# Delta-robot bottle orienting and feeding machine

**Who needs it**
- Filling plants that get empty bottles loose, in bags and crates. People now stand them up by hand at the filler. The plant's own fitters look after the machine.

**What it does**
- Takes loose bottles, stands them upright in single file and hands them to the next machine.
- Bottles that it misses come back without hand sorting.

**Targets**
- 50 bottles a minute, two shifts a day.
- Round bottles 40 to 90 mm across and up to 200 mm tall, with a straight body of at least 140 mm.
- 3 kg rated payload at the gripper, for heavier packs later; its mount holds a 60 N pull.
- The hopper's slope takes 300 N when a crate is emptied.
- Loading edge no higher than 1,150 mm.
- Floor space 5.7 x 2.0 m with the doors shut; height 2,100 mm.
- Mass 700 kg.

**Fits into**
- The next machine takes bottles at 820 mm above the floor, within 10 mm.
- Supply 220 V single-phase, 6 kW; air at 0.5 MPa.

**Environment and safety**
- Indoors, wiped down daily. No greased joint may stand open above the bottles.
- Nobody can reach the moving robot while it runs. Openings follow ISO 13857.
- An emergency stop wherever a person works.

**Making it**
- 60 machines a year.
- Our trade is stainless sheet and tube work, with a small machine shop. Castings come from a local sand foundry.
- The press brake folds up to 1,250 mm.

**Design reasoning**

## What 50 a minute asks
One robot has 60 / 50 = 1.2 s per bottle. I split it evenly: 0.6 s to go back, dip, grip and lift, 0.6 s to carry and set down. The carry is about 0.4 m in 0.35 s, so the platform accelerates at 4 x 0.4 / 0.35² = 13 m/s². The lift is harsher: 110 mm in 0.15 s is 20 m/s².

## Getting bottles up to the robot
A hopper that empties straight onto the pick belt needs no elevator. But the belt runs at 822 mm, and its outlet must clear a 90 mm bottle. A hopper 690 mm deep then has its rim at 822 + 90 + 690 = 1,602 mm, too high to load by hand. So the hopper stands low, with its rim at 1,040, and a cleated belt at 42° lifts the bottles.

The pick belt and the outfeed chain run side by side, 400 mm between centres, under a robot hung from the roof. Missed bottles fall off the belt's end into a chute. A cleated conveyor behind the pick belt takes them up at 31° and back over the hopper. Its lane is 222 mm wide, so a 200 mm bottle can lie across it.

## Robot geometry under a low roof
The shoulders sit at 1,862 mm, 200 mm from the robot's centre, with 350 mm upper arms and 800 mm forearms. At 38° above level an elbow socket tops out near 2,093 mm, 5 mm under the roof, so the range ends there. At the set-down point, 367 mm from the centre, the three arms stand 10° above and 16° and 55° below level.

The moving mass is about 8 kg: 3 kg payload, roughly 4.6 kg of platform and tool, and half the forearms. Sideways it needs 8 x 13 = 104 N. Through a rod 37° off plumb that is 104 / sin 37° = 173 N, or 61 N m on a 350 mm arm. The whole weight on one arm adds 28 N m. A 1 kW servo on a 25:1 planetary reducer gives 3.18 x 25 x 0.94 = 75 N m rated and 200 N m peak, so the sum of 89 N m fits as a short peak. The motors' heating with 3 kg is to be tested. The reducer's own bearings carry the arm.

Two 80 x 80 x 3 beams carry the robot over 1,540 mm. The lift's peak of 8 x (20 + 10) = 240 N bends them about 0.05 mm, which is small beside the play between a bottle and its guide rails.

## Turning the bottle into line
The turning axis can be driven from the base through a telescopic shaft. Between the lifted and set-down positions it would have to work at up to 32° and stretch by about 200 mm, with a spline and two universal joints over open bottles. I put the motor on the platform instead. It adds about 2.5 kg with its reducer, and the shoulders can carry that. Half a turn in 0.35 s with about 0.04 kg m² needs 0.04 x 103 = 4 N m; a 400 W servo at 10:1 gives 12 N m rated.

## Gripping and tipping
Two oval cups, 60 x 30, lie along the bottle and span 122 mm. Inside their lips they hold 2 x 1,383 mm² x 0.08 MPa = 220 N. Lifting 3 kg asks 3 x (9.8 + 19.6) = 88 N.

An air cylinder, 25 bore and 50 stroke, tips the bottle through 90°. It pushes with 245 N on a 21 mm lever at the start, which is 5.2 N m. A 3 kg pack 90 mm across, held upright, asks 3 x 9.8 x 0.097 = 2.9 N m. The cylinder's ends are the stops, so this axis needs no servo. A rotary union passes air and vacuum, so no hose winds up.

## Joints that run dry
Each forearm is a pair of 16 mm carbon tubes. Hardened 420 stainless balls, 20 mm across, run dry in acetal liners with 0.08 mm of play. Springs across each pair hold the sockets on, so a rod snaps off in a crash and goes back by hand.

## Four conveyors from one kit
Pick belt, elevator and return share 60 mm drums, 3 mm side plates, folded beds and turned spacers. These three and the outfeed each have a 0.25 kW worm gear motor at 47 rpm. Belts are laced, so they change in place; screw jacks tension them.

The outfeed is an acetal slat chain between rails that set from 36 to 100 mm apart. Two side belts, drawn together by one handwheel, pass the bottles on.

## Shapes for this shop
At 60 a year no press tool or die pays. Frames are sawn 304 tube, TIG-welded; panels are laser-cut and folded, and their cut edges are broken by hand. The brake's 1,250 mm decides several joints: each cabinet corner, 1,963 mm tall, is two posts and a flat strip; the outfeed frame is spliced twice; the hopper's 1,312 mm end has a separate wall and slope.

The robot base and the three drive housings are sand-cast A356, because the housings are deep, tapered shells. They have drafted walls and about 3 mm of stock on the faces to be machined. Arms, platform and tool are 6061, machined or cut from plate and bar. Liners are turned acetal.

## Guards, cables and air
Four doors with coded locks close the cell. The infeed and outfeed openings have light curtains, and a cover makes a tunnel of the return incline. Servo drives, inverters and controller sit in a louvred enclosure at the left rear. Hoses and the turning motor's cables follow one arm, with slack at shoulder, elbow and platform.

Reducers, motors, bearings, belts, cylinder, union, locks and controls are bought.

## Assembly and service
Weld the cabinet, stand it on its feet and fit the wired enclosure. Build the three drives into their housings, dowel these to the base and bolt it up; then fit arms, platform and forearms. The bridge with the camera and air valves follows. Conveyors are built on the bench and slid in from the sides. The hopper comes next, then panels, operator arm and doors. A side belt changes once its upper plate and motor are lifted off.

## Check against the brief
- **50 a minute:** to be tested. The cycle has no spare time. With 10 cleats on its 2.64 m of belt the elevator would bring 0.152 x 60 x 10 / 2.64 = 35 of them a minute, so each would have to carry 1.5 bottles on average. With 200 mm bottles that is doubtful. So the belt has 20 cleats, which bring 69 a minute; how well they fill is to be tested.
- **Two shifts:** to be tested; liner wear decides it.
- **Bottles:** rails, slots and lanes fit the whole range. Missed at set-down: to clear the rear guide rail, the cups hold 52 to 174 mm above the bottle's foot, but a straight body may end at 140. The rail must get a gap there, and its middle holder must move clear of it, so that the tool can go lower. Cup sealing on a 40 mm bottle is to be tested.
- **3 kg:** met, but only below 50 a minute, with a slower carry and set-down. The carry's 13 m/s² can take 3 x 13 x 0.097 = 3.8 N m of the 5.2 N m that starts the tilt. Stopping an 80 mm drop made in 0.15 s asks 3 x (9.8 + 14.2) x 0.097 = 7.0 N m of the tilt, which holds 245 x 0.0278 = 6.8 N m. In 0.2 s the drop asks 5.2 N m. The upright pack hangs by friction: 3 x 17.8 = 53 N on the cups' 220 N needs a coefficient of 0.24, to be tested wet.
- **60 N pull:** within the cups' 88 N working load; to be tested on the sprung ball joints.
- **300 N on the slope:** met as a spread load. Its 223 N square to the 1.52 mm sheet, taken as a strip 605 mm wide that spans 862 mm from side to side, gives 223 x 862 / 8 / 233 mm³ = 103 MPa, about half the yield stress. A crate's corner is to be tested.
- **Loading edge:** met, 1,040 mm.
- **Floor space:** met, about 5.1 x 1.7 m with the operator box swung forward.
- **Height:** met at 2,099 mm on nominal feet; raising them on a low floor uses up the last millimetre, so the other feet must be screwed in instead.
- **Mass:** missed. I estimate 795 kg with hopper and return conveyor. The hopper's lid adds about 20 kg in 1.5 mm sheet, and roughly 1.5 m² of covers beside it 15 kg in 1.2 mm. I see no cheap way to save these 130 kg: will you accept them?
- **Transfer height:** met, 819 mm.
- **Supply:** not shown. The motors' 4.5 kW is shaft power; at about 80% efficiency they draw 5.6 kW, and the controls 0.24 kW, which nearly fills the 6 kW. The load over a cycle is to be worked out. Peaks are to be measured.
- **Air:** met for the cylinder, which is sized at 0.5 MPa. The ejectors' vacuum at that pressure is to be tested.
- **No open grease:** met. The arm joints run dry and the reducers are sealed. At the tilting head a sintered bush would hold oil, and a common cylinder's rod is greased. So the bush there is a dry polymer one, and the cylinder has a dry-running rod seal and dry liners in its eyes; their wear is to be tested.
- **Daily wiping:** the 304 frame and panels take it; panes and cups are to be tested with the plant's cleaner.
- **Guarding:** missed at the side belts, whose ends are open. Fixed caps must close them and leave only the gripping faces bare; how a cap stays close to the belt when the idler is moved to tension it is to be worked out. The return tunnel is long enough: 880 mm, where ISO 13857 asks 850 behind its 113 mm slot. How far the light curtains must stand from the robot, given its stopping time, is to be worked out by ISO 13855. Missed at the hopper too, where a loader's arm reaches the elevator's cleats: it must have a lid, in two halves that the brake can fold and a loader can lift, which stops the elevator when opened. An opening for bottles takes an arm too, so covers must run on from the lid over the elevator and pick belt to the cabinet, and over the return belt's level end. How the lid leaves room for the returned bottles to drop in, and the feeding time this costs, are to be worked out.
- **Emergency stops:** met at the operator box and the hopper. The button on the rear of the stand, 386 mm above the floor, only serves a fitter at the elevator's foot. So another sits near the rim for whoever empties crates, on the end wall by its front corner, 950 mm above the floor.
- **60 a year, 1,250 mm brake:** the brake is met; no fold is longer than 1,236 mm. The hours that 60 machines take in our shop are to be worked out.

Some weak spots remain. The pick belt's near guide is low, so a bottle can topple off under the elevator; the cover there must come down to both guides. A shoulder jogged alone can meet another link or a pane before its range ends, so the controller must be set to bar such poses. The return belt's drop over the hopper's rim needs a trial with the smallest bottles.

The model that follows doesn't have the rail's gap, the side belts' caps, the hopper's lid and the covers yet. They hold up its release: the gap because short bottles need it, the others because they keep people safe. Only the weight waits for your answer.

design.py (build123d, millimetres) builds the pieces and their assembly, and ends with product, the parts list, where each made piece names the folder of its shop programs. Part 1 of 6:

FILE: design.py
"""Delta-robot bottle orienting and feeding machine: hopper, elevator, pick belt, robot cabinet, outfeed and return."""

import math
from collections import defaultdict
from functools import cache

from build123d import *


# Stock gauges
LIGHT, SKIN, SHEET, STOUT, PLATE = 0.91, 1.21, 1.52, 1.9, 3.04
LUG, PAD, BLOCK, SLAB = 4.76, 6.35, 9.53, 15.88
PANE = 5
BLACK_ANODISED = "#1b1c1e anodised aluminium"

# Metric screws. Those in the robot, the drives and the conveyors take a medium threadlocker.
PITCH = {4: 0.7, 5: 0.8, 6: 1, 8: 1.25, 10: 1.5, 12: 1.75, 16: 2, 20: 2.5}
CLEAR = {4: 4.5, 5: 5.5, 6: 6.6, 8: 9, 10: 11, 12: 13.5}
RELIEF = (6.2, 2.5)  # behind an M8 stud: across, wide
CAP_HEAD = {4: (7, 3), 5: (8.5, 4), 6: (10, 5), 8: (13, 6), 12: (18, 10)}  # across, key
RIVET_NUT = {4: (6, 10, 6), 5: (7, 12, 8), 6: (9, 14, 8)}  # across, long, threaded
NUT = {6: (10, 3.2), 12: (18, 6), 20: (30, 10)}  # across flats, high
LOCK_NUT = {4: (7, 3.2, 5), 5: (8, 4.7, 6.2), 6: (10, 5.2, 7), 10: (16, 8.4, 11.4)}  # across flats, high over the flats and in all
BUTTON_HEAD = {4: (7.6, 2.5), 5: (9.5, 3), 6: (10.5, 4), 8: (14, 5), 10: (17.5, 6)}

X, Y, Z = Vector(1, 0, 0), Vector(0, 1, 0), Vector(0, 0, 1)
HERE = Location()
SIDES = (-1, 1)
UPWARD = (Align.CENTER, Align.CENTER, Align.MIN)


def sin(angle):
    return math.sin(math.radians(angle))


def cos(angle):
    return math.cos(math.radians(angle))


def tan(angle):
    return math.tan(math.radians(angle))


def circle_of(across, count, start=0, z=0):
    """Points spread evenly on a bolt circle."""
    return [Vector(across / 2 * cos(start + 360 * k / count), across / 2 * sin(start + 360 * k / count), z) for k in range(count)]


def corners(x, y, z=0):
    return [Vector(a * x, b * y, z) for a in SIDES for b in SIDES]


# Cabinet
HALF_X, HALF_Y, BEVEL = 850, 700, 100
TUBE, TUBE_WALL, BEAM_WALL = 80, 2, 3  # walls
FRAME_LOW, FRAME_TOP = 135, 2098
FRAME_MID, POST_LENGTH = (FRAME_LOW + FRAME_TOP) / 2, FRAME_TOP - FRAME_LOW
OPENING_X, OPENING_Y = HALF_X - BEVEL - TUBE, HALF_Y - BEVEL - TUBE
INSIDE_X, INSIDE_Y = HALF_X - TUBE, HALF_Y - TUBE
DECK, CEILING = FRAME_LOW + TUBE, FRAME_TOP - TUBE
FOOT_AT = (760, 610)
FOOT_PAD = 150
FLOOR_BEAMS = (-420, 130, 420)
ROBOT_BEAM_Y = 190
SIDE_LAP = 20
SIDE_SCREW_Y = OPENING_Y + SIDE_LAP / 2
SIDE_SCREW_Z = [FRAME_MID + k * 340 for k in (-2.5, -1.5, -0.5, 0.5, 1.5, 2.5)]
SIDE_SPLIT, MID_RAIL, MID_RAIL_SCREWS = 1200, (40, 80), (-320, 0, 320)  # the right side is steel below this rail and clear above
RIGHT_SCREW_Z = {"wall": {-1: (266, 680), 1: (266, 740)}, "plate": {-1: (760, 950, 1140), 1: (1070, 1150)}, "pane": {-1: (1330, 1640, 1950), 1: (1330, 1640, 1950)}}  # on the front and rear post
OUTFEED_GAP, OUTFEED_SLOT = (-370, 640, 1120), (-390, 882)  # rear edge, sill and lintel; edge and foot of the slot for the bottles
INFEED_GAP, RETURN_GAP = (-258, 720, 932), (163, 782, 1040)  # front edge, sill and lintel, close round each conveyor
CURTAIN, CURTAIN_ANGLE, CURTAIN_SCREWS = (40, 12), 50, (18, 34)  # a light curtain's bar, deep and thick
CURTAINS = {"Infeed": ((-249.5, 159.5), 96), "Outfeed": ((-517, OUTFEED_SLOT[0] + CURTAIN[1]), 238)}  # the backs of the two bars, and their length
LEFT_GLANDS = [(260, 1960), (440, 330), (220, 1960)]  # air hose, supply and dump valve's lead
RIGHT_GLANDS = [(0, 540), (470, 462)]  # elevator and return belt
GROMMET, EARTH_AT = 32, Vector(TUBE / 2 - HALF_X, 480, DECK)
PANE_PULL_AT, PANE_SWITCH_AT, PANE_SCREW = (-450, 1385), (14 - OPENING_Y, 1700), 24
SWITCH_BODY, SWITCH_GAP = 22, 4
PANE_BUSH, PANE_HOLE = (8, 18, 1.5), 11  # shank, flange and its thickness; the holes leave a pane room to grow

# Doors
DOOR_W, DOOR_H, DOOR_GAP = 665, 1795, 2
STILE, STILE_DEPTH = 45, 25
PANE_LAP, TAPE = 29, (25, 2)  # foam tape beds the pane, and screws hold it
DOOR_SWING, LEFT_DOOR_SWING = 185, 150  # the left one's hinges stop it short of the operator box
PANE_SCREW_IN, PANE_SCREW_Z = STILE - 11, (-820, -410, 0, 410, 820)  # from the door's edge and middle
HINGE_Z = (-710, 0, 710)
HINGE_AXIS = Vector(OPENING_X - 1.5, -10, 0)
HINGE_POST_SCREWS = [(22, -23), (22, 23), (64, 0)]  # from the hinge axis
HINGE_DOOR_SCREWS = [(-26, -18), (-26, 18)]
HANDLE_D, HANDLE_WALL, HANDLE_AT, HANDLE_Z, HANDLE_HOLDER = 25, 3, (52, -60), 855, 36
HANDLE_SCREWS = (13, 29)
LOCK_X, LOCK_SCREW = 150, 35
LOCK_TARGET, ARMATURE, ARMATURE_SCREW = (80, 14), 8, 28
LOCK_SCREW_Y = STILE_DEPTH + PAD + ARMATURE + 20

# Delta robot: shoulders lie on a circle about ROBOT_AT
ROBOT_AT = Vector(-115, 0, 1862)
LEGS = (180, 300, 60)
SHOULDER_R, UPPER_ARM, FOREARM, PLATFORM_R, ROD_SPACING = 200, 350, 800, 60, 100
SHOULDER_RANGE = (-38, 102)
PLATFORM_AT = Vector(0, 20, -590)

# Flange reducers and their servos. Lengths run back from the output face or the motor flange.
BIG_GEAR = dict(ratio=25, output=80, circle=63, screw=6, screws=8, pilot=110, flange=145, seat=120, mount=135, mount_screw=5, mounts=8, nose=7, face=29, back=37, body=95, neck=95, length=125)
SMALL_GEAR = dict(ratio=10, output=40, circle=31.5, screw=5, screws=4, pilot=64, flange=86, seat=62, mount=79, mount_screw=4, mounts=4, nose=4, face=19.5, back=23.5, body=58, neck=48, length=72)
BIG_SERVO = dict(square=80, pilot=70, circle=90, screw=6, shaft=19, stub=35, stator=105, brake=38, encoder=27, plug=15)
SMALL_SERVO = dict(square=60, pilot=50, circle=70, screw=5, shaft=14, stub=28, stator=76, brake=0, encoder=24, plug=6)
SERVO_FLANGE, HUB_SCREW_AT = 8, 14
WRIST_TURN = -30  # its leads leave midway between two pairs of rods

# Drive housing: x runs back from the reducer's seat
HOUSING_TOP, HOUSING_WALL, HOUSING_FRONT, HOUSING_FLANGE = 80, 6, 14, 14
DRAFT, CAST_STOCK, COVE = 2, 3, 4
HOUSING_ROWS = [(0, 80, 80, 74), (35, 80, 80, 74), (70, 77, 77, 68), (105, 69, 68, 54), (140, 62, 60, 40), (175, 60, 57, 34),
                (210, 60, 56, 33), (240, 60, 56, 33), (262, 59, 55, 33), (280, 54, 50, 32), (292, 42, 39, 28)]  # x, half width, depth, corner
HOUSING_RIM = [(0, 100, 0), (85, 100, 60), (150, 80, 60), (308, 80, 55)]  # x, half width, corner
HOUSING_SCREWS = [(x, side * y) for x, y in ((16, 90), (160, 71), (255, 70)) for side in SIDES]
HOUSING_DOWELS, DOWEL_DEPTH = [(62, 90), (208, -70)], 8  # dowels stand in blind holes, so that none can drop on the belt
HOUSING_LEADS = [(BIG_GEAR["length"] - BIG_GEAR["back"] + x, 0) for x in (85, 156)]  # over the servo's two sockets
HAND_HOLE, HAND_HOLE_X, LEAD_COVER, LEAD_COVER_SCREW = (116, 42), 209, (154, 52, 10), 70  # in the base, and its split cover
ZERO_PIN, ZERO_AT, ZERO_ANGLE = 10, 83, 33  # a pin through the arm into the housing masters a shoulder, so far above level

# Base: a plate on the three housings, hung from three bosses
BASE_PLATE, BASE_RIB, BASE_BOSS, BASE_RING = 14, 10, 50, 170
BASE_HEIGHT = CEILING - SLAB - ROBOT_AT.Z - HOUSING_TOP
BASE_BOLTS = circle_of(2 * BASE_RING, 3, LEGS[0] - 80)
BASE_DOWELS = [bolt + bolt.normalized().cross(Z) * 16 for bolt in BASE_BOLTS[:2]]
DOWEL_HOLE, DOWEL_SLOT, MOUNT_SEAT = 6.02, (8, 6.04), 12  # two ISO 2338 m6 dowels slip into a hole and a slot, so deep in the mount plate

# Arms and ball joints
ARM_WIDTH, ARM_WEB, ARM_WALL, ARM_REGISTER, ARM_EDGE = 44, 6, 6, 3, 3
ARM_HUB, ARM_WAIST, ARM_TIP = 48, (120, 29), 15
ARM_SCREW_SEAT, ARM_RECESS = 14, 78
ARM_CLIPS, ROD_CLIPS, CLIP_WINDOW, CLIP_WIDTH = (95, 190), (220, 660), (20, 29), 10
HOUSING_Y = ARM_REGISTER - ARM_WIDTH / 2 - BIG_GEAR["back"]
BALL, BALL_NECK, BALL_COLLAR, BALL_THREAD, BALL_TIP, BALL_KEY = 20, 9, 15, 14, 8.5, 5
BALL_REACH = (ROD_SPACING - ARM_WIDTH) / 2
LINER_D, LINER_FRONT, LINER_BACK = 24, 2, 7
LINER_PRESS, LINER_PLAY = 0.06, 0.08  # across; the press into its socket closes a liner's bore by as much, and leaves the play
SOCKET_HEAD, SOCKET_BACK, SOCKET_SHANK, SOCKET_SPIGOT = 32, 9.5, 62, 20
ROD_D, ROD_BORE = 16, 14
SOCKET_STEP, SOCKET_WINDOW, SOCKET_HOLLOW, LINER_WINDOW = 18, 17, 10, 15
ANCHOR_AT, ANCHOR_EYE, ANCHOR_SEAT, ANCHOR_FLAT = 52, 6, 7, 10
SPRING_D, SPRING_WIRE = 12, 1.6
SPRING_LENGTH = ROD_SPACING - 2 * (ANCHOR_SEAT + ANCHOR_EYE)
PLATFORM_T, PLATFORM_HUB = 24, 46

# Tool: z runs up from the platform's middle
TOOL_FACE = PLATFORM_T / 2 - SMALL_GEAR["face"]
STEM_D, STEM_FLANGE, STEM_FLANGE_T, STEM_FLAT, TONGUE, TONGUE_HIGH = 20, 44, 10, 8.3, 12, 26
TILT_Z, CYLINDER_X, CYLINDER_Z, CRANK, STROKE = -255, 48, -76.5, 25.2, 50  # the stroke turns the crank through 90 degrees
CYLINDER_BODY, CYLINDER_PORTS, CYLINDER_PIN, PIN_LENGTH = (40, 20, 89), (-28, -101), 8, 30  # ISO 21287, 25 bore: square, start behind the eye, length
PORT_THREAD, FLOW_CONTROL, FLOW_OUTLET = 5, (9, 19), (10, 20)  # ISO 21287 ports; a flow control's diameter and height; its outlet's height and reach
CHEEK_Z, CHEEK_SCREWS = (-20, 10), (-13, 3)  # from the cylinder's eye
CHEEK_ROOM, STEM_SPIGOT_ROOM = 0.2, 0.08  # of a cheek in its flat, and of the stem's spigot in the flange's 20 H7 recess
CYLINDER_PINS = math.hypot(CYLINDER_X - CRANK, CYLINDER_Z - TILT_Z - CRANK)
FORK_HALF, FORK_DEPTH, FORK_GAP, FORK_THROAT, FORK_SCREW, TILT_PIN = PIN_LENGTH / 2 - 0.2, 26, TONGUE + 0.2, 14, 10, 6
CUP_BAR, CUP_SPACING, CUP, CUP_HEIGHT, CUP_SCREW = (104, 30, 8), 62, (60, 30), 18, 15  # both cups take one bottle, with 220 N at -80 kPa
TOOL_TURN = 90  # the cylinder stands behind the stem
UNION_D, UNION_Z, UNION_LUG = 64, (-24, -55, -66), (39, 30, -30)  # top, parting and foot; its lug's radius, angle and underside
UNION_LINES = {"cup 1": (66, 140), "cup 2": (88, 115), "cylinder port 1": (110, 40), "cylinder port 2": (132, 65), "reed switches": (154, 90)}  # angles on stator and rotor

# Belt conveyors. A path is the line through the rollers' axes, in x and z from the first one.
WIDE, NARROW = 410, 340  # over the side plates
ROLLER, ROLLER_GAP, BELT_GAP, BELT_T = 60, 18, 22, 2
FRAME_UNDER, FRAME_OVER, FRAME_END = 62, 42, 42
GUIDE_SCREW, GUIDE_LAP = 34, 25
JOURNAL, COLLAR, AXLE, SPACER, DRUM_WALL, END_THREAD = 25, 30, 20, 16, 3, 20
BOX_SCREWS, BOX_FLANGE = corners(30, 30), (110, 9)  # worm box 050 with output flange FA: four M10 on 85
BEARING_SCREWS, BEARING_FLANGE, BEARING_RING = corners(35, 35), (95, 14), (1.7, 34.1, 30.5)  # UCF 205: four M10 on a square of 70; its ring's start, length and grub screw
DRIVE_PAD = 100
HOLLOW_SHAFT, MOTOR_AT, KEY = (44, 136), (-50, 90), (8, 7, 50)  # from the flange's face; the worm lies 50 from the wheel
KEY_DEPTH, KEY_AT, HUB_LENGTH = 4, MOTOR_AT[1], 12
BEARING, IDLER_BORE = (20, 47, 14), 41  # 6204
CROWN = (0.4, 80)  # an idler's ends fall so much over so long, which keeps its belt in the middle
TAKE_UP, SHORT_TAKE_UP, SLACK_OFF, TAIL_END = 40, 15, 8, 58  # an idler goes out by 1.2% of its belt's centres or more, and in to lace it
JACK_BLOCK, JACK_HALF, JACK_LOW, JACK_SCREW, JACK_STOP, JACK_SEAT = 16, 15, 18, 11, 10, 4
JACK_THREAD, JACK_SEAT_D = 10, 10.1
JACK_AT = JACK_HALF + SLACK_OFF + JACK_STOP / 2
LEG, BRACE, LEG_WALL, LEG_TAB_SCREWS = 50, 40, 1.5, [(-14, -48), (14, -48)]
LEG_PLATE_SCREW = 42
BRACKET_SCREWS = (24, 44)
FOOT_STEM = 165
WIDE_BED, LONG_BED, SHORT_BED, BOOT_BED = (915, 360), (760, 290), (440, 150), (204, 55)  # length, spacers from the middle

PICK_AT = Vector(-330, -45, 790)
PICK_PATH = [Vector(0, 0), Vector(1980, 0)]
PICK_BEDS = [(0, 50 + WIDE_BED[0] / 2), (0, 55 + WIDE_BED[0] * 1.5)]  # run of the path, distance along it
PICK_GUIDE_SCREWS = [(0, 120 + k * 455) for k in range(5)]
PICK_GUIDES = (62, 110)  # near and far, above the path
PICK_LEG_X, PICK_LEG_LOW, PICK_BRACE_Z = 1525, 125, 530

RETURN_AT = Vector(-660, 340, 340)
RETURN_SLOPE, RETURN_RISE, RETURN_TAIL, RETURN_HEAD = 31, 847, 640, 555
RETURN_KNEE = RETURN_TAIL + RETURN_RISE / tan(RETURN_SLOPE)
RETURN_PATH = [Vector(0, 0), Vector(RETURN_TAIL, 0), Vector(RETURN_KNEE, RETURN_RISE), Vector(RETURN_KNEE + RETURN_HEAD, RETURN_RISE)]
RETURN_LONG_BEDS, RETURN_SHORT_BEDS = [(1, 435), (1, 1210)], [(0, 360), (2, 275)]
RETURN_GUIDE, SHOE_D, SHOE_FLANGE, SHOE_WIDTH, SHOE_GAP, SHOE_RIM = 143, 60, 68, 44, 6, 11  # hold-down wheels
LANE_AT, LANE_LOW, LANE_STUD, LANE_STUDS = 58, 37, 10, [(0, 40), (0, 520), (1, 130), (1, 800), (1, 1560)]  # inner guides, from the outer ones
CLEAT_MARGIN, NIP_BAR, NIP_AT = 42, 20, Vector(61, -46)
COVER_RUN, COVER_LAP, COVER_SCREW = (230, 1110), 28, 380  # along the incline, inside the cabinet
RETURN_GUIDE_SCREWS, HEAD_GUIDE_SCREWS = [(0, 80), (0, 500), (1, 300), (1, 920), (1, 1540)], [(2, 130), (2, 440)]
RETURN_LEG_X, RETURN_LEG_LOW, RETURN_BRACE_Z = 1775, 150, 280
CHUTE_X, CHUTE_Y, CHUTE_LOW, CHUTE_SLOPE, CHUTE_WALL = (-610, -395), (-265, 236), 492, 22, 100

# Elevator: its path runs down from the head roller to the drive
LIFT_AT = Vector(1650, PICK_AT.Y, 1012)
SLOPE, LIFT_LENGTH, LIFT_HALF = 42, 1225, 38
LIFT_PATH = [Vector(0, 0), Vector(cos(SLOPE), -sin(SLOPE)) * LIFT_LENGTH]
LIFT_BEDS = [(0, 660)]
BOOT_FLOOR, BOOT_TILT = Vector(1047, -739), 26  # steep enough for the last bottle to slide to the belt

# Hopper, by its inner faces; the left slope lies in the elevator's top edge
HOPPER_HALF, HOPPER_RIM, HOPPER_KNEE, HOPPER_RUN, NECK = (618, 656), 1040, 755, 450, 305
HOPPER_LEFT = LIFT_AT.X + (LIFT_HALF - (HOPPER_KNEE - LIFT_AT.Z) * cos(SLOPE)) / sin(SLOPE)
HOPPER_AT = Vector(HOPPER_LEFT + HOPPER_HALF[0], LIFT_AT.Y, 0)
HOPPER_SLANT, HOPPER_LOW = HOPPER_RUN / cos(SLOPE), HOPPER_KNEE - HOPPER_RUN * tan(SLOPE)
LEVEL_SENSOR_Z, RIM_BAR = 800, (5, 20)  # the bar stiffens and blunts the rim from inside
RIM_STOP_AT, STOP_BOX, STOP_BOX_WALL, STOP_BOX_SCREW = (-560, 950), (70, 90, 50), 3, 37  # a stop button for whoever empties crates
RIM_STOP_SCREWS = [(RIM_STOP_AT[0], RIM_STOP_AT[1] + side * STOP_BOX_SCREW) for side in SIDES]

# Hopper stand
STAND_X, STAND_HALF, STAND_Z, STAND_TUBE = (2008, 3105), 450, (122, 450), 40  # centre lines
STAND_LOW, STAND_SPAN = STAND_Z[0] - STAND_TUBE / 2, STAND_X[1] - STAND_X[0] - STAND_TUBE
BOOT_RAIL_X = 2690
HANGER_SCREWS, BOOT_SCREWS = (172, 188), (78, 94)  # above their rails
LUG_SCREWS = (35, 55)
PANEL_GAP, PANEL_LAP = 3, 12  # all round, in the welded stand
PANEL = (STAND_SPAN - 2 * PANEL_GAP, STAND_Z[1] - STAND_Z[0] - STAND_TUBE - 2 * PANEL_GAP)
PANEL_WINDOW_Z = (-103, 110)
PANEL_MIDDLE_WINDOW, PANEL_END_WINDOW = (78, 228), (440, 160, 305)  # x at the bottom and top; outer x, then inner x at bottom and top
PANEL_SCREWS = [(side * x, z) for side in SIDES for x, z in ((410, 128), (245, 128), (458, 80), (458, -74), (410, -122), (130, -122))]
LATCH_X, LATCH = 497, (34, 136)
STAND_GLAND_AT, STAND_STOP_AT = (300, 60), (470, -100)  # a second stop button, at the elevator's foot

# Outfeed: x and y run along and up from the drive shaft, z across toward the viewer
OUTFEED_AT, OUTFEED_LENGTH, OUTFEED_HALF = Vector(-1570, -445, 752), 2260, 50
OUTFEED_ENDS = (-70, 440, 1630, OUTFEED_LENGTH + 70)  # the frame is spliced twice
CHANNEL, CHANNEL_FLANGE, WHEEL_ROOM = (-90, 60), 22, 75
WHEEL_D, WHEEL_WIDTH, CHAIN_WIDTH, CHAIN_PITCH, CHAIN_RIB, CHAIN_PLATE = 108, 42, 82.6, 38.1, 9, 4
SPLICE_Y = -12
SPLICE_SCREWS = [Vector(side * 22, SPLICE_Y + row * 36) for side in SIDES for row in (-1, 0, 1)]
OUTFEED_LEG_X = [65, FLOOR_BEAMS[0] - OUTFEED_AT.X, FLOOR_BEAMS[2] - OUTFEED_AT.X]
ROUND_LEG, ROUND_WALL, LEG_BOLT_Y, LEG_FLAT = 38, 1.5, -75, 34
LEG_SPACER, RETURN_STRIP, RETURN_STRIP_Z = 12, (19.8, 15), 35.5
ROUND_LEG_LENGTH = round(OUTFEED_AT.Z + LEG_BOLT_Y + 17 - DECK - PAD)
ROUND_LEG_Y = OUTFEED_HALF + ROUND_LEG / 2
OUTFEED_LEGS_Y = [OUTFEED_AT.Y + side * ROUND_LEG_Y for side in SIDES]
RUNG_D, RUNG_Z, RUNG_IN = 22, (228, 370), 6  # above the leg's foot
SPREAD, STUB_LOW = 140, 135
RAIL_X, RAIL, RAIL_Y, RAIL_HOLDERS, HOLDER_Y, HOLDER = (420, 2270), (25, 14), 103, (870, 1423, 2160), 20, (30, 20)
HOLDER_PAD, RAIL_PIN = 20, (70, 12, 12)  # the rails are set 36 to 100 apart; length, thread and diameter of their pins
HOLDER_Z, SPARE_HOLDER_Y = OUTFEED_HALF + HOLDER_PAD, 42  # a spare hole over the middle legs takes a further holder
QUEUE_SENSOR_X = 810

# Side belts, which hand the bottles on
GRIP_DRIVE_X, GRIP_IDLER_X, GRIP_Z, PULLEY = 320, {1: 55, -1: -205}, 88, (100, 52)
GRIP_LOW, GRIP_ROOM, GRIP_PLATE, GRIP_BELT = 78, 55, (42, 144), (3, 46)
GRIP_TOP = GRIP_LOW + 2 * BLOCK + GRIP_ROOM
GRIP_MOTOR_SCREWS, STANDOFF, STANDOFF_TUBE, GEARHEAD, GRIP_SHAFT = corners(36.8, 36.8), 35, (14, 3.5), 42, 15
CARRIER_X, CARRIER_Y, CARRIER_Z, CARRIER = (88, 380), 5, 108, (40, 30)
COLUMNS, SLIDE_RODS, LEAD_X, LIFT_SCREW_X, ROD = (104, 352), (128, 282), 205, 259, 16  # the lead screw lies midway between the rods
GUIDE_BUSH, PULLEY_FLANGE, BACKING, BACKING_Y = (18, 12), (104, 2.8), 25, 52
ROD_FIT, SLIDE_ROD, COLUMN = ROD - 0.06, (110, 16), (190, 9.5)  # length, thread
LEAD, LEAD_NUT, LEAD_ENDS = 4, 24, (-160, 205)
CROSS_HOLE, SET_COLLAR = 8, (2.1, 12)  # from a rod's end; a collar's distance from the frame, and its length
LEAD_START = OUTFEED_HALF + sum(SET_COLLAR)

# Operator box: x and y lie in its face, z points to the operator
BOX_AT, BOX, BOX_LIP = Vector(-1118, -800, 1492), (440, 466, 110), 22
BOX_COVER_SCREWS = [Vector(side * (BOX[0] / 2 - 14), y) for side in SIDES for y in (-200, 0, 200)]
SCREENS = {"Upper": ((-48, 110), (290, 228), (222, 165)), "Lower": ((-42, -123), (282, 210), (225, 128))}  # middle, bezel, glass
GLASS_ROOM = 1.5
SWITCH_X, SWITCHES = 150, {"Isolator plate": 122, "Start button": 36, "Mode selector": -67, "Stop button": -170}
GRAB_HALF, GRAB_OUT, GRAB_Z = 215, 50, -30
COUPLING_X, COUPLING_SCREWS, COUPLING_HIGH, COUPLING_SEAT, COUPLING_PIN = -32, corners(42, 30), 78, 20, 55
SPIGOT, SPIGOT_BORE, SPIGOT_PILOT = COUPLING_HIGH - COUPLING_SEAT + 4, 30, 8
ARM_AT, ARM_TUBE, ARM_TUBE_WALL, ARM_BEND, ARM_LOW, ARM_HIGH = Vector(-945, -OPENING_Y - TUBE / 2), 48, 2, 96, 665, 1940
ARM_END = Vector(BOX_AT.X + COUPLING_X, BOX_AT.Y + BOX[2] / 2, BOX_AT.Z + BOX[1] / 2 + COUPLING_SEAT)
ELBOW_Z, ELBOW_CABLE_Z, COLLAR_Z, ARM_RING = (520, 735), 630, (1762, 1790), 12
ARM_SWING, STOP_PEG, STOP_PEG_AT = (-117, 20), 8, 38
ELBOW_SCREWS = [(side * 10, z) for side in SIDES for z in (ELBOW_Z[0] - 10, ELBOW_Z[1] + 12)]
COLLAR_SCREWS = [(side * 10, COLLAR_Z[1] + 24) for side in SIDES]

# Enclosure: x and y run across and up its back wall
ENCLOSURE_AT, ENCLOSURE = Vector(-INSIDE_X, 474, 1220), (288, 1200, 216)
ENCLOSURE_SCREW_Z = [ENCLOSURE_AT.Z + side * y for side in SIDES for y in (560, 580)]
ENCLOSURE_COVER_SCREWS = [Vector(side * (ENCLOSURE[0] / 2 - 14), y) for side in SIDES for y in (-550, 0, 550)]
LOUVRE, LOUVRE_PITCH = (84, 10, 5), 16
LOUVRES = [(z, 292 + k * LOUVRE_PITCH) for z in (60, 152) for k in range(6)] + [(60, 44 + k * LOUVRE_PITCH) for k in range(15)]  # z, y on the side that faces the doors
CHASSIS, ENTRY, ENTRY_AT, FAN_Y = (262, 1080, 16), (180, 34), 70, -440
DEVICES = {"Servo drive": ((55, 170, 150), [(x, 425) for x in (-96, -32, 32, 96)]), "Inverter": ((60, 140, 130), [(x, 205) for x in (-96, -32, 32, 96)]),
           "Controller": ((150, 140, 90), [(-45, 0)]), "Branch breakers": ((72, 85, 72), [(80, 0)]), "PLC": ((130, 90, 80), [(-60, -175)]), "Safety relay": ((45, 100, 115), [(40, -175)]),
           "Network switch": ((40, 100, 80), [(98, -175)]), "Power supply": ((60, 120, 115), [(-95, -335)]), "Contactor": ((45, 80, 90), [(-25, -335), (30, -335)]),
           "Breaker": ((54, 85, 72), [(95, -335)]), "Mains filter": ((70, 80, 60), [(-90, -478)]), "Terminal strip": ((160, 50, 45), [(42, -478)])}  # size, places
DEVICE_EAR = 7

# Camera bridge and air
BRIDGE_X, BRIDGE_SCREWS = (380, 680), (410, 650)
CAMERA_X, LIGHT_X, VALVES_X = 590, (530, 650), 440
CAMERA_SCREW, LIGHT_SCREW, VALVES_SCREW = 26, 120, 70
AIR_UNIT_AT, AIR_UNIT_SCREW = (150, 1650), 30

# Cable ways
HIGH_LANE, LOW_LANE, LANE_PITCH = CEILING - 8, DECK + 8, 9
TRAY, HOOK = (64, 25), (20, 40, 10)  # a tray's width and height; a hook's length, back and lip
CEILING_TRAY = Vector(120, ROBOT_BEAM_Y - (TUBE + TRAY[0]) / 2, CEILING + 2)  # the middle of each tray's underside
DECK_TRAY, LEFT_TRAY = Vector(0, INSIDE_Y - TRAY[0] / 2 + 12, DECK), Vector(TUBE / 2 - HALF_X, 0, 548)
HOOK_Z, BEAM_FACE = HIGH_LANE - 6, ROBOT_BEAM_Y + TUBE / 2
HOOKS = {"side": {-1: (290, 0, -300, -480), 1: (0, -300, -480)}, "head": {-1: (-620, -380, 380, 620), 1: (-400, 0, 290)}, "beam": {-1: (-640, -470), 1: (-560, -400)}}
ENTRY_X = ENCLOSURE_AT.X + ENCLOSURE[2] / 2 + ENTRY_AT
WIRING_X = {1: ENCLOSURE_AT.X + 196, -1: ENCLOSURE_AT.X + 154}  # upward in front of the drives, downward behind the fan
POWER, SIGNAL, THIN = 9, 6, 4
SERVO_FEED = 8  # 3 x 2.5 mm2
NEUTRAL_POLES = (-72, -12, -12, -12, -12, -12, -12, -12, -12, -16, 18, 16)  # along the row of sockets, at each end of the six links of the main path
HOSES = (6, 6, 4, 4, THIN)  # to the two cups, the cylinder's ports and its reed switches
TOOL_LOOP = Vector(-225, 0, -90)  # from the platform
SHOULDER_LOOP = [Vector(-45, -75, 85), Vector(20, -75, 35), Vector(5, -75, -25)]  # the bundle's slack, from the shoulder
ELBOW_LOOP = (25, 35)  # round the elbow, and beside it
WRIST_LOOP = [Vector(-115, -50, -85), Vector(-35, -60, -85), Vector(-35, -60, 0)]  # from each plug of the wrist's motor

# One cycle of the robot: where the platform goes, from ROBOT_AT
PICK, PLACE, LIFT, SET_DOWN = Vector(55, PICK_AT.Y, -672), Vector(-60, -362, -675), 110, 80


# ---------------------------------------------------------------- features that many pieces share

def facing(at, way, across=None):
    """A place whose z axis points along way, and its x axis along across."""
    return Plane(Vector(at), x_dir=across, z_dir=way).location


def rods(d, length, way, spots, mode=Mode.ADD):
    """Round bosses that start at the spots and run along way."""
    with Locations(*[facing(spot, way) for spot in spots]):
        Cylinder(d / 2, length, align=UPWARD, mode=mode)


def holes(d, depth, way, spots):
    rods(d, depth, way, spots, Mode.SUBTRACT)


def blind_threads(d, depth, way, spots):
    """Tapped holes, drilled three pitches deeper than the thread."""
    holes(d, depth, way, spots)
    holes(round(d - PITCH[d], 1), depth + 3 * PITCH[d], way, spots)


def dowel_seats(first, second, depth):
    """A hole locates the first dowel; a slot that points at it clocks the second, and leaves their distance free."""
    holes(DOWEL_HOLE, depth, Z, [first])
    with BuildSketch(Plane(second, x_dir=first - second, z_dir=Z)) as slot:
        SlotOverall(*DOWEL_SLOT)
    extrude(slot.sketch, depth, mode=Mode.SUBTRACT)


def block(xs, ys, zs, mode=Mode.ADD, r=0, about=Axis.Z):
    """A box between the given bounds, with its edges along one axis rounded."""
    low = [min(span) for span in (xs, ys, zs)]
    box = Solid.make_box(*(max(span) - min(span) for span in (xs, ys, zs)), Plane(low))
    add(box.fillet(r, box.edges().filter_by(about)) if r else box, mode=mode)


def outline(points, plane=Plane.XY):
    """A closed sketch through (u, v) points; a third number rounds that corner."""
    with BuildSketch(plane) as sketch:
        turn = sum(a[0] * b[1] - b[0] * a[1] for a, b in zip(points, [*points[1:], points[0]]))
        Polygon(*[tuple(point)[:2] for point in points[::1 if turn > 0 else -1]], align=None)
        for point in points:
            if len(point) > 2 and point[2]:
                fillet(sketch.vertices().sort_by_distance((point[0], point[1], 0))[0], point[2])
    return sketch.sketch


def spin(profile, mode=Mode.ADD):
    """Revolves a profile of (radius, z) points about z."""
    revolve(outline(profile, Plane.XZ), Axis.Z, mode=mode)


def folded(points, gauge, plane=Plane.XY):
    """The section of a folded sheet: one face runs through the points, the metal lies to their left, inside radii are one gauge."""
    path = [Vector(*point) for point in points]
    ways = [(b - a).normalized() for a, b in zip(path, path[1:])]
    near, far = [], []
    for point, before, after in zip(path, [ways[0], *ways], [*ways, ways[-1]]):
        other = point + Z.cross(before + after) * gauge / (1 + before.dot(after))
        turn = before.cross(after).Z
        radii = (0, 0) if abs(turn) < 1e-6 else (2 * gauge, gauge) if turn > 0 else (gauge, 2 * gauge)
        near.append((point.X, point.Y, radii[0]))
        far.append((other.X, other.Y, radii[1]))
    return outline(near + far[::-1], plane)


def box_tube(w, h, wall, length, start=0, end=0):
    """A sawn length of hollow section, centred along z; start and end are its mitres."""
    with BuildSketch() as section:
        RectangleRounded(w, h, 2 * wall)
        RectangleRounded(w - 2 * wall, h - 2 * wall, wall, mode=Mode.SUBTRACT)
    extrude(section.sketch, length / 2 + (w if start or end else 0), both=True)
    if start or end:
        split(bisect_by=Plane((0, 0, -length / 2), z_dir=(-sin(start), 0, cos(start))))
        split(bisect_by=Plane((0, 0, length / 2), z_dir=(sin(end), 0, -cos(end))))


def round_tube(d, wall, length):
    """A sawn length of round tube, standing on z = 0."""
    rods(d, length, Z, [(0, 0, 0)])
    holes(d - 2 * wall, length, Z, [(0, 0, 0)])


def hex_socket(key, top, depth):
    with BuildSketch(Plane.XY.offset(top)) as hexagon:
        RegularPolygon(key / 2, 6, major_radius=False)
    extrude(hexagon.sketch, -depth, mode=Mode.SUBTRACT)


def hexagon(across, high):
    """Stands on z = 0, with its corners turned off at 30 degrees."""
    with BuildSketch() as flats:
        RegularPolygon(across / 2, 6, major_radius=False)
    extrude(flats.sketch, high)
    r, drop = across / 2 - 0.1, 0.1 * across * tan(30)
    spin([(0, 0), (r, 0), (0.6 * across, drop), (0.6 * across, high - drop), (r, high), (0, high)], Mode.INTERSECT)


# ---------------------------------------------------------------- standard parts

@cache
def make_cap_screw(d, length):
    """ISO 4762."""
    head, key = CAP_HEAD[d]
    with BuildPart() as screw:
        spin([(0, -length), (d / 2 - 0.5, -length), (d / 2, 0.5 - length), (d / 2, 0), (head / 2, 0), (head / 2, 0.9 * d), (head / 2 - 0.1 * d, d), (0, d)])
        hex_socket(key, d, 0.55 * d)
    return screw.part


@cache
def make_button_screw(d, length):
    """ISO 7380."""
    head, key = BUTTON_HEAD[d]
    with BuildPart() as screw:
        spin([(0, -length), (d / 2 - 0.5, -length), (d / 2, 0.5 - length), (d / 2, 0), (head / 2, 0), (head / 2, 0.1 * d), (0.38 * head, 0.36 * d), (0.38 * d + 0.1, 0.55 * d), (0, 0.55 * d)])
        hex_socket(key, 0.55 * d, 0.35 * d)
    return screw.part


@cache
def make_set_screw(d, length):
    """ISO 4026."""
    with BuildPart() as screw:
        spin([(0, -length), (d / 2 - 0.6, -length), (d / 2, 0.6 - length), (d / 2, 0), (0, 0)])
        hex_socket(d / 2, 0, d / 2)
    return screw.part


@cache
def make_nut(d):
    """ISO 4035."""
    with BuildPart() as nut:
        hexagon(*NUT[d])
        holes(d, NUT[d][1], Z, [(0, 0, 0)])
    return nut.part


@cache
def make_lock_nut(d):
    """ISO 10511."""
    across, flats, high = LOCK_NUT[d]
    with BuildPart() as nut:
        hexagon(across, flats)
        spin([(0, flats), (0.47 * across, flats), (0.47 * across, high - 0.5), (0.4 * across, high), (0, high)])
        holes(d, high, Z, [(0, 0, 0)])
    return nut.part


@cache
def make_rivet_nut(d):
    """Flush with the wall at z = 0."""
    across, length, threaded = RIVET_NUT[d]
    with BuildPart() as nut:
        spin([(d / 2 + 0.1, 0), (across / 2, 0), (across / 2, -length), (d / 2, -length), (d / 2, threaded - length), (d / 2 + 0.1, threaded - length)])
    return nut.part


@cache
def make_spring_pin(d, length):
    """ISO 8752, as it sits in its hole."""
    with BuildPart() as pin:
        round_tube(d, d / 5, length)
    return pin.part


@cache
def make_dowel(d, length):
    """ISO 2338."""
    with BuildPart() as pin:
        Cylinder(d / 2, length, align=UPWARD)
        chamfer(pin.edges().filter_by(GeomType.CIRCLE), 0.1 * d)
    return pin.part


@cache
def make_gland():
    """Cable gland M16 x 1.5."""
    with BuildPart() as gland:
        spin([(5, -8), (8, -8), (8, 3.5), (7.6, 3.5), (7.6, 5.5), (10.6, 5.5), (10.6, 19), (7.6, 25), (5, 25)])
        with BuildSketch():
            RegularPolygon(9.5, 6, major_radius=False)
            Circle(5, mode=Mode.SUBTRACT)
        extrude(amount=3.5)
    return gland.part


@cache
def make_gland_nut():
    with BuildPart() as nut:
        with BuildSketch():
            RegularPolygon(11, 6, major_radius=False)
            Circle(8, mode=Mode.SUBTRACT)
        extrude(amount=5)
    return nut.part


@cache
def make_supply_gland():
    """Cable gland M20 x 1.5."""
    with BuildPart() as gland:
        spin([(6.5, -9), (10, -9), (10, 6), (12.5, 6), (12.5, 22), (9, 28), (6.5, 28)])
        with BuildSketch():
            RegularPolygon(12, 6, major_radius=False)
            Circle(6.5, mode=Mode.SUBTRACT)
        extrude(amount=4)
    return gland.part


@cache
def make_supply_gland_nut():
    with BuildPart() as nut:
        with BuildSketch():
            RegularPolygon(13, 6, major_radius=False)
            Circle(10, mode=Mode.SUBTRACT)
        extrude(amount=6)
    return nut.part


# ---------------------------------------------------------------- cabinet

def rivet_seats(piece):
    """Where the thin wall of a tube takes rivet nuts: their thread, the way in, and the spots"""
    half = TUBE / 2
    panels = (5, X, [(-half, OPENING_Y + half - SIDE_SCREW_Y, z - FRAME_MID) for z in SIDE_SCREW_Z])
    deck = lambda legs, more=(): [(6, -Y, [(0, half, -y) for y in [*more, *(leg + side * LEG_PLATE_SCREW for leg in legs for side in SIDES)]])]
    right = lambda end: (5, X, [(-half, OPENING_Y + half - SIDE_SCREW_Y, end * (z - FRAME_MID)) for rows in RIGHT_SCREW_Z.values() for z in rows[end]])
    glazing = lambda levels: (5, -Y, [(STILE / 2 - PANE_SCREW_IN, STILE_DEPTH / 2, z) for z in levels])
    stile = DOOR_GAP + STILE / 2
    return {
        "Door post": [(5, Y, [(HINGE_AXIS.X + x - OPENING_X - half, -half, level + z) for level in HINGE_Z for x, z in HINGE_POST_SCREWS])],
        "Side post": [right(-1), (5, -Y, [(SWITCH_GAP + SWITCH_BODY / 2 - half, half, FRAME_MID - PANE_SWITCH_AT[1] + end * PANE_SCREW) for end in SIDES])],
        "Rear post": [right(1)],
        "Mid rail": [(5, -X, [(MID_RAIL[0] / 2, side * MID_RAIL[1] / 4, y) for side in SIDES for y in MID_RAIL_SCREWS])],
        "Arm post": [panels, (5, X, [(-half, y, z - FRAME_MID) for y, z in ELBOW_SCREWS + COLLAR_SCREWS])],
        "Enclosure post": [panels, (5, -X, [(half, 0, FRAME_MID - z) for z in ENCLOSURE_SCREW_Z])],
        "Head rail": [(5, Y, [(LOCK_SCREW_Y - half, -half, side * LOCK_X + end * LOCK_SCREW) for side in SIDES for end in SIDES])],
        "Left floor beam": deck([*OUTFEED_LEGS_Y, PICK_AT.Y], [RETURN_AT.Y + side * (NARROW / 2 + y) for side in SIDES for y in BRACKET_SCREWS]),
        "Middle floor beam": deck([PICK_AT.Y + side * (WIDE - LEG) / 2 for side in SIDES]),
        "Right floor beam": deck(OUTFEED_LEGS_Y),
        "Robot beam": [(5, Y, [(0, -half, x) for x in BRIDGE_SCREWS])],
        "Hinge stile": [(5, Y, [(HINGE_AXIS.X + x + STILE - DOOR_W - stile, -STILE_DEPTH / 2, level + z) for level in HINGE_Z for x, z in HINGE_DOOR_SCREWS]), glazing(PANE_SCREW_Z)],
        "Handle stile": [(5, Y, [(stile - x, -STILE_DEPTH / 2, end * HANDLE_Z) for end in SIDES for x in HANDLE_SCREWS]), glazing(PANE_SCREW_Z)],
        "Door rail": [glazing([0])],
        "Bearer": [(5, -Y, [(0, STAND_TUBE / 2, side * (WIDE / 2 + y)) for side in SIDES for y in BRACKET_SCREWS])],
    }[piece]


def drill_seats(piece, wall=TUBE_WALL):
    for d, way, spots in rivet_seats(piece):
        holes(RIVET_NUT[d][0], wall, way, spots)


def frame_tube(piece, length, wall=TUBE_WALL):
    with BuildPart() as tube:
        box_tube(TUBE, TUBE, wall, length)
        drill_seats(piece, wall)
    return tube.part


@cache
def make_door_post():
    return frame_tube("Door post", POST_LENGTH)


@cache
def make_side_post():
    return frame_tube("Side post", POST_LENGTH)


@cache
def make_rear_post():
    return frame_tube("Rear post", POST_LENGTH)


@cache
def make_mid_rail():
    """Between the right posts: it holds the top of the infeed plate and the foot of the side pane."""
    with BuildPart() as rail:
        box_tube(*MID_RAIL, LEG_WALL, 2 * OPENING_Y)
        drill_seats("Mid rail", LEG_WALL)
    return rail.part


@cache
def make_arm_post():
    """The left front post carries the operator arm, whose cables pass through it."""
    with BuildPart() as post:
        add(frame_tube("Arm post", POST_LENGTH))
        holes(GROMMET, TUBE, X, [(-TUBE / 2, 0, ELBOW_CABLE_Z - FRAME_MID)])
    return post.part


@cache
def make_enclosure_post():
    """The left rear post, turned end for end, carries the enclosure."""
    return frame_tube("Enclosure post", POST_LENGTH)


@cache
def make_grommet():
    r = GROMMET / 2
    with BuildPart() as bush:
        spin([(r - 2, -6), (r, -6), (r, 0), (r + 2, 0), (r + 2, 2), (r - 2, 2, 1)])
    return bush.part


@cache
def make_earth_stud():
    """Weld stud M6 x 12, with its collar."""
    with BuildPart() as stud:
        spin([(0, 0), (6, 0), (6, 2), (3, 2), (3, 13.5), (2.5, 14), (0, 14)])
    return stud.part


@cache
def make_earth_lug():
    with BuildPart() as lug:
        rods(12, 1, Z, [(0, 0, 0)])
        block((0, 12), (-3, 3), (0, 1))
        rods(7, 12, X, [(10, 0, 3)])
        holes(6.4, 1, Z, [(0, 0, 0)])
    return lug.part


@cache
def make_bevel_strip():
    with BuildPart() as strip:
        with BuildSketch():
            Rectangle(round(BEVEL / cos(45)) + 1, POST_LENGTH)
        extrude(amount=SHEET)
    return strip.part


@cache
def make_foot_plate():
    """Under a corner, with the origin at its foot's thread."""
    x, y = FOOT_AT
    shape = [(OPENING_X, HALF_Y), (HALF_X - BEVEL, HALF_Y), (HALF_X, HALF_Y - BEVEL), (HALF_X, OPENING_Y), (INSIDE_X, OPENING_Y), (OPENING_X, INSIDE_Y)]
    with BuildPart() as plate:
        extrude(outline([(u - x, v - y, 3) for u, v in shape]), SLAB)
        holes(20, SLAB, Z, [(0, 0, 0)])
    return plate.part


@cache
def make_long_rail():
    with BuildPart() as rail:
        box_tube(TUBE, TUBE, TUBE_WALL, 2 * OPENING_X)
    return rail.part


@cache
def make_head_rail():
    return frame_tube("Head rail", 2 * OPENING_X)

@cache
def make_side_rail():
    with BuildPart() as rail:
        box_tube(TUBE, TUBE, TUBE_WALL, 2 * OPENING_Y)
    return rail.part


@cache
def make_left_floor_beam():
    return frame_tube("Left floor beam", 2 * INSIDE_Y)


@cache
def make_middle_floor_beam():
    return frame_tube("Middle floor beam", 2 * INSIDE_Y)


@cache
def make_right_floor_beam():
    return frame_tube("Right floor beam", 2 * INSIDE_Y)


@cache
def make_robot_beam():
    return frame_tube("Robot beam", 2 * INSIDE_X, BEAM_WALL)


@cache
def make_mount_plate():
    with BuildPart() as plate:
        with BuildSketch():
            RectangleRounded(2 * ROBOT_BEAM_Y + 20, 2 * ROBOT_BEAM_Y + 20, 20)
            Circle(120, mode=Mode.SUBTRACT)
        extrude(amount=SLAB)
        holes(12, SLAB, Z, BASE_BOLTS)
        dowel_seats(*BASE_DOWELS, MOUNT_SEAT)
    return plate.part


@cache
def make_cable_tray():
    """With slots for cable ties, which also drain it."""
    half, high = TRAY[0] / 2, TRAY[1]
    with BuildPart() as tray:
        extrude(folded([(-half, high), (-half, 0), (half, 0), (half, high)], SKIN, Plane.YZ), OPENING_Y, both=True)
        with BuildSketch():
            with GridLocations(160, 36, 7, 2):
                SlotOverall(20, 6)
        extrude(amount=SKIN, mode=Mode.SUBTRACT)
    return tray.part


@cache
def make_cable_hook():
    """Its back, at x = 0, is welded to a tube."""
    length, back, lip = HOOK
    with BuildPart() as hook:
        extrude(folded([(0, back), (0, 0), (TRAY[0], 0), (TRAY[0], lip)], SKIN, Plane.XZ), length / 2, both=True)
    return hook.part


@cache
def make_roof():
    with BuildPart() as roof:
        with BuildSketch() as sketch:
            Rectangle(2 * HALF_X, 2 * HALF_Y)
            chamfer(sketch.vertices(), BEVEL)
        extrude(amount=LIGHT)
    return roof.part


@cache
def make_floor():
    x, y = INSIDE_X + SIDE_LAP, INSIDE_Y + SIDE_LAP
    notch_x, notch_y = OPENING_X - 10, OPENING_Y - 10
    quarter = [(x, notch_y), (INSIDE_X - 10, notch_y), (notch_x, INSIDE_Y - 10), (notch_x, y)]
    with BuildPart() as floor:
        extrude(outline([(a * u, b * v) for a, b in ((1, 1), (-1, 1), (-1, -1), (1, -1)) for u, v in quarter[::a * b]]), LIGHT)
    return floor.part


def side_sheet(shape, gauge, screws, hole=CLEAR[5]):
    """A panel across y and z."""
    extrude(outline(shape, Plane.YZ), gauge)
    holes(hole, gauge, X, [(0, y, z) for y, z in screws])


def left_screws():
    return [(end * SIDE_SCREW_Y, z) for end in SIDES for z in SIDE_SCREW_Z if end > 0 or not OUTFEED_GAP[1] < z < OUTFEED_GAP[2]]


def right_screws(panel):
    """Into both posts, and into the rail between them."""
    rail = [(y, SIDE_SPLIT + side * MID_RAIL[1] / 4) for side in {"plate": [-1], "pane": [1]}.get(panel, []) for y in MID_RAIL_SCREWS]
    return [(end * SIDE_SCREW_Y, z) for end, levels in RIGHT_SCREW_Z[panel].items() for z in levels] + rail


@cache
def make_left_wall():
    y, low, top = OPENING_Y + SIDE_LAP, DECK - SIDE_LAP, CEILING + SIDE_LAP
    (edge, sill, lintel), (jamb, step) = OUTFEED_GAP, OUTFEED_SLOT
    with BuildPart() as wall:
        side_sheet([(-y, low), (y, low), (y, top), (-y, top), (-y, lintel), (jamb, lintel, 5), (jamb, step, 5), (edge, step, 5), (edge, sill, 10), (-y, sill)], SKIN, left_screws())
        holes(CLEAR[5], SKIN, X, [(0, AIR_UNIT_AT[0] + side * AIR_UNIT_SCREW, AIR_UNIT_AT[1]) for side in SIDES])
        holes(16.3, SKIN, X, [(0, y, z) for y, z in LEFT_GLANDS[::2]])
        holes(20.3, SKIN, X, [(0, *LEFT_GLANDS[1])])
    return wall.part


@cache
def make_right_wall():
    """Reaches up to the undersides of the two conveyors."""
    y, low, sill, (step, high, _) = OPENING_Y + SIDE_LAP, DECK - SIDE_LAP, INFEED_GAP[1], RETURN_GAP
    with BuildPart() as wall:
        side_sheet([(-y, low), (y, low), (y, high, 5), (step + 5, high, 5), (step + 5, sill, 5), (-y, sill)], SKIN, right_screws("wall"))
        holes(16.3, SKIN, X, [(0, y, z) for y, z in RIGHT_GLANDS])
    return wall.part


@cache
def make_infeed_plate():
    """Comes down over the two conveyors, and leaves a slot 110 high on the pick belt."""
    y, top, (edge, sill, lintel), (step, _, high) = OPENING_Y + SIDE_LAP, SIDE_SPLIT - 1, INFEED_GAP, RETURN_GAP
    with BuildPart() as plate:
        side_sheet([(-y, sill + 2), (edge, sill + 2, 5), (edge, lintel, 5), (step, lintel, 5), (step, high, 5), (y, high), (y, top), (-y, top)], SHEET, right_screws("plate"))
    return plate.part


def curtain_bracket(which):
    """Welded inside a wall along an opening's lintel, which it stiffens."""
    half = (CURTAINS[which][0][1] - CURTAINS[which][0][0]) / 2
    with BuildPart() as bracket:
        extrude(folded([(0, 30), (0, 0), (CURTAIN_ANGLE, 0)], STOUT, Plane.XZ), half + 2, both=True)
        holes(CLEAR[4], STOUT, Z, [(x, side * (half - CURTAIN[1] / 2), 0) for x in CURTAIN_SCREWS for side in SIDES])
    return bracket.part


@cache
def make_infeed_bracket():
    return curtain_bracket("Infeed")


@cache
def make_outfeed_bracket():
    return curtain_bracket("Outfeed")


def curtain_screws():
    return [(x - sum(CURTAIN_SCREWS) / 2, 0, 0) for x in CURTAIN_SCREWS]


@cache
def make_curtain_bar(which):
    """Sender or receiver of a safety light curtain."""
    half, thick = CURTAIN[0] / 2, CURTAIN[1] / 2
    with BuildPart() as bar:
        extrude(outline([(-half - 4, -thick), (half + 4, -thick), (half - 8, thick), (8 - half, thick)]), -CURTAINS[which][1])
        holes(4, 10, -Z, curtain_screws())
    return bar.part


@cache
def make_side_pane():
    y, low, top = OPENING_Y + SIDE_LAP + 10, SIDE_SPLIT + 1, CEILING + SIDE_LAP
    with BuildPart() as pane:
        side_sheet([(-y, low), (y, low), (y, top), (-y, top)], PANE, right_screws("pane"), PANE_HOLE)
        holes(CLEAR[5], PANE, X, [(0, y, z + end * PANE_SCREW) for y, z in (PANE_PULL_AT, PANE_SWITCH_AT) for end in SIDES])
    return pane.part


def pane_bush(length):
    """Takes the screw's force down to the frame."""
    shank, flange, thick = PANE_BUSH
    with BuildPart() as bush:
        spin([(CLEAR[5] / 2, -length), (shank / 2, -length), (shank / 2, 0), (flange / 2, 0), (flange / 2, thick), (CLEAR[5] / 2, thick)])
    return bush.part


@cache
def make_side_bush():
    return pane_bush(PANE)


@cache
def make_door_bush():
    return pane_bush(PANE + TAPE[1])


@cache
def make_pane_pull():
    with BuildPart() as pull:
        extrude(outline([(0, -32), (30, -32, 12), (30, 32, 12), (0, 32), (0, 17), (22, 17, 5), (22, -17, 5), (0, -17)], Plane.XZ), 6, both=True)
        holes(5, 10, X, [(0, 0, end * PANE_SCREW) for end in SIDES])
    return pull.part


@cache
def make_pane_switch():
    """Coded safety switch on the post."""
    with BuildPart() as switch:
        block((-SWITCH_BODY, 0), (-14, 14), (-32, 32), r=3, about=Axis.X)
        holes(CLEAR[5], 28, Y, [(-SWITCH_BODY / 2, -14, end * PANE_SCREW) for end in SIDES])
        holes(10, 10, -Y, [(-SWITCH_BODY / 2, 14, end * PANE_SCREW) for end in SIDES])
    return switch.part


@cache
def make_pane_tag():
    with BuildPart() as tag:
        block((0, SWITCH_BODY), (-14, 14), (-32, 32), r=3, about=Axis.X)
        holes(5, 10, X, [(0, 0, end * PANE_SCREW) for end in SIDES])
    return tag.part


@cache
def make_cabinet_foot():
    """Levelling mount, M20."""
    r = FOOT_PAD / 2
    with BuildPart() as foot:
        spin([(0, 18), (r, 18), (r, 27, 5), (24, 44), (17, 46), (17, 60), (10, 60), (10, 165), (0, 165)])
    return foot.part


@cache
def make_foot_pad():
    with BuildPart() as pad:
        spin([(0, 0), (FOOT_PAD / 2 - 2, 0, 3), (FOOT_PAD / 2, 18), (0, 18)])
    return pad.part


# ---------------------------------------------------------------- doors

def door_member(length):
    """Mitred at both ends; its long edge lies toward +x, and the door's face toward -y."""
    box_tube(STILE, STILE_DEPTH, TUBE_WALL, length - STILE, -45, 45)


@cache
def make_hinge_stile():
    with BuildPart() as stile:
        door_member(DOOR_H)
        drill_seats("Hinge stile")
    return stile.part


@cache
def make_handle_stile():
    with BuildPart() as stile:
        door_member(DOOR_H)
        drill_seats("Handle stile")
    return stile.part


@cache
def make_door_rail():
    with BuildPart() as rail:
        door_member(DOOR_W)
        drill_seats("Door rail")
    return rail.part


def pane_screws():
    """From the middle of a door."""
    x, z = DOOR_W / 2 - PANE_SCREW_IN, DOOR_H / 2 - PANE_SCREW_IN
    return [Vector(side * x, level) for side in SIDES for level in PANE_SCREW_Z] + [Vector(0, end * z) for end in SIDES]


@cache
def make_door_pane():
    with BuildPart() as pane:
        Box(DOOR_W - 2 * (STILE - PANE_LAP), DOOR_H - 2 * (STILE - PANE_LAP), PANE, align=UPWARD)
        holes(PANE_HOLE, PANE, Z, pane_screws())
    return pane.part


@cache
def make_glazing_tape():
    """Four lengths, butted into a frame."""
    wide, high = (size - 2 * (STILE - PANE_LAP + 2) for size in (DOOR_W, DOOR_H))
    with BuildPart() as tape:
        with BuildSketch():
            Rectangle(wide, high)
            Rectangle(wide - 2 * TAPE[0], high - 2 * TAPE[0], mode=Mode.SUBTRACT)
        extrude(amount=TAPE[1])
        holes(PANE_HOLE, TAPE[1], Z, pane_screws())
    return tape.part


@cache
def make_handle_bar():
    with BuildPart() as bar:
        round_tube(HANDLE_D, HANDLE_WALL, DOOR_H - 10)
        holes(4, HANDLE_D, X, [(-HANDLE_D / 2, 0, DOOR_H / 2 - 5 + end * HANDLE_Z) for end in SIDES])
    return bar.part


@cache
def make_bar_plug():
    with BuildPart() as plug:
        ribs = HANDLE_D / 2 - HANDLE_WALL + 0.05
        spin([(0, -12), (ribs, -12, 1), (ribs, 0), (HANDLE_D / 2, 0), (HANDLE_D / 2, 3, 2), (0, 3)])
    return plug.part


@cache
def make_handle_holder():
    x, y = HANDLE_AT
    with BuildPart() as holder:
        with BuildSketch() as sketch:
            add(outline([(5, 0), (5, -14, 3), (38, -14, 6), (x - 12, y), (x + 12, y), (45, 0)]))
            with Locations((x, y)):
                Circle(HANDLE_D / 2 + 5)
            fillet(sketch.vertices().filter_by(lambda v: y < v.Y < y + 18), 6)
        extrude(amount=HANDLE_HOLDER / 2, both=True)
        holes(HANDLE_D - 0.1, HANDLE_HOLDER, Z, [(x, y, -HANDLE_HOLDER / 2)])
        holes(CLEAR[5], 14, -Y, [(u, 0, 0) for u in HANDLE_SCREWS])
        holes(4, HANDLE_D + 12, X, [(x - HANDLE_D / 2 - 6, y, 0)])
    return holder.part


@cache
def make_hinge_leaf(stop=0):
    """The half of a hinge on the post, with the pin; a lug between its knuckles may stop the door at an angle."""
    face = -HINGE_AXIS.Y
    with BuildPart() as leaf:
        extrude(outline([(3, -32), (30, -32, 20), (76, -11, 12), (76, 11, 12), (30, 32, 20), (3, 32)], Plane.XZ.offset(-face)), 4)
        for side in SIDES:
            rods(14, 16, Z * side, [(0, 0, side * 16)])
            block((0, 12), (0, face - 1), (side * 16, side * 32))
        rods(6, 32, Z, [(0, 0, -16)])
        if stop:
            extrude(outline([(-8.5 * cos(stop), -8.5 * sin(stop)), (-15 * cos(stop), -15 * sin(stop)), (21, face - 3), (7.5, face - 3)]), 15.5, both=True)
        holes(CLEAR[5], 4, -Y, [(x, face, z) for x, z in HINGE_POST_SCREWS])
    return leaf.part


@cache
def make_hinge_block():
    """The half of a hinge on the door."""
    face = -HINGE_AXIS.Y
    with BuildPart() as half:
        block((-40, -14), (0, face), (-30, 30), r=3, about=Axis.Y)
        block((-16, 0), (0, 6), (-15.9, 15.9))
        rods(14, 31.8, Z, [(0, 0, -15.9)])
        holes(6.1, 32, Z, [(0, 0, -16)])
        holes(CLEAR[5], face, Y, [(x, 0, z) for x, z in HINGE_DOOR_SCREWS])
        holes(9.5, 5, Y, [(x, 0, z) for x, z in HINGE_DOOR_SCREWS])
    return half.part


@cache
def make_door_lock():
    """Magnetic guard lock, which reads the code of its armature."""
    with BuildPart() as lock:
        block((-45, 45), (-20, 20), (-20, 0), r=3)
        holes(CLEAR[5], 20, -Z, [(side * LOCK_SCREW, 0, 0) for side in SIDES])
    return lock.part


@cache
def make_lock_target():
    """A pad on the door's rail, for the lock's armature."""
    return flat(RectangleRounded(*LOCK_TARGET, 2), PAD, (4, [(side * ARMATURE_SCREW, 0) for side in SIDES]))


@cache
def make_lock_armature():
    """The lock's own counterpart, with its code tag."""
    spots = [(side * ARMATURE_SCREW, 0, ARMATURE) for side in SIDES]
    with BuildPart() as armature:
        with BuildSketch():
            RectangleRounded(*LOCK_TARGET, 2)
        extrude(amount=ARMATURE)
        holes(CLEAR[4], ARMATURE, -Z, spots)
        holes(8.5, 3, -Z, spots)
    return armature.part


# ---------------------------------------------------------------- robot drives

def motor_square(servo, z, length, corner=0.67):
    """The square of a servo flange, with its corners turned off."""
    with BuildSketch(Plane.XY.offset(z)) as square:
        Rectangle(servo["square"], servo["square"])
        Circle(corner * servo["square"], mode=Mode.INTERSECT)
    extrude(square.sketch, -length)


def output_holes(gear, z=0):
    """ISO 9409-1 pattern: the screws, and a dowel between two of them."""
    return circle_of(gear["circle"], gear["screws"], 0, z), circle_of(gear["circle"], 1, 180 / gear["screws"], z)
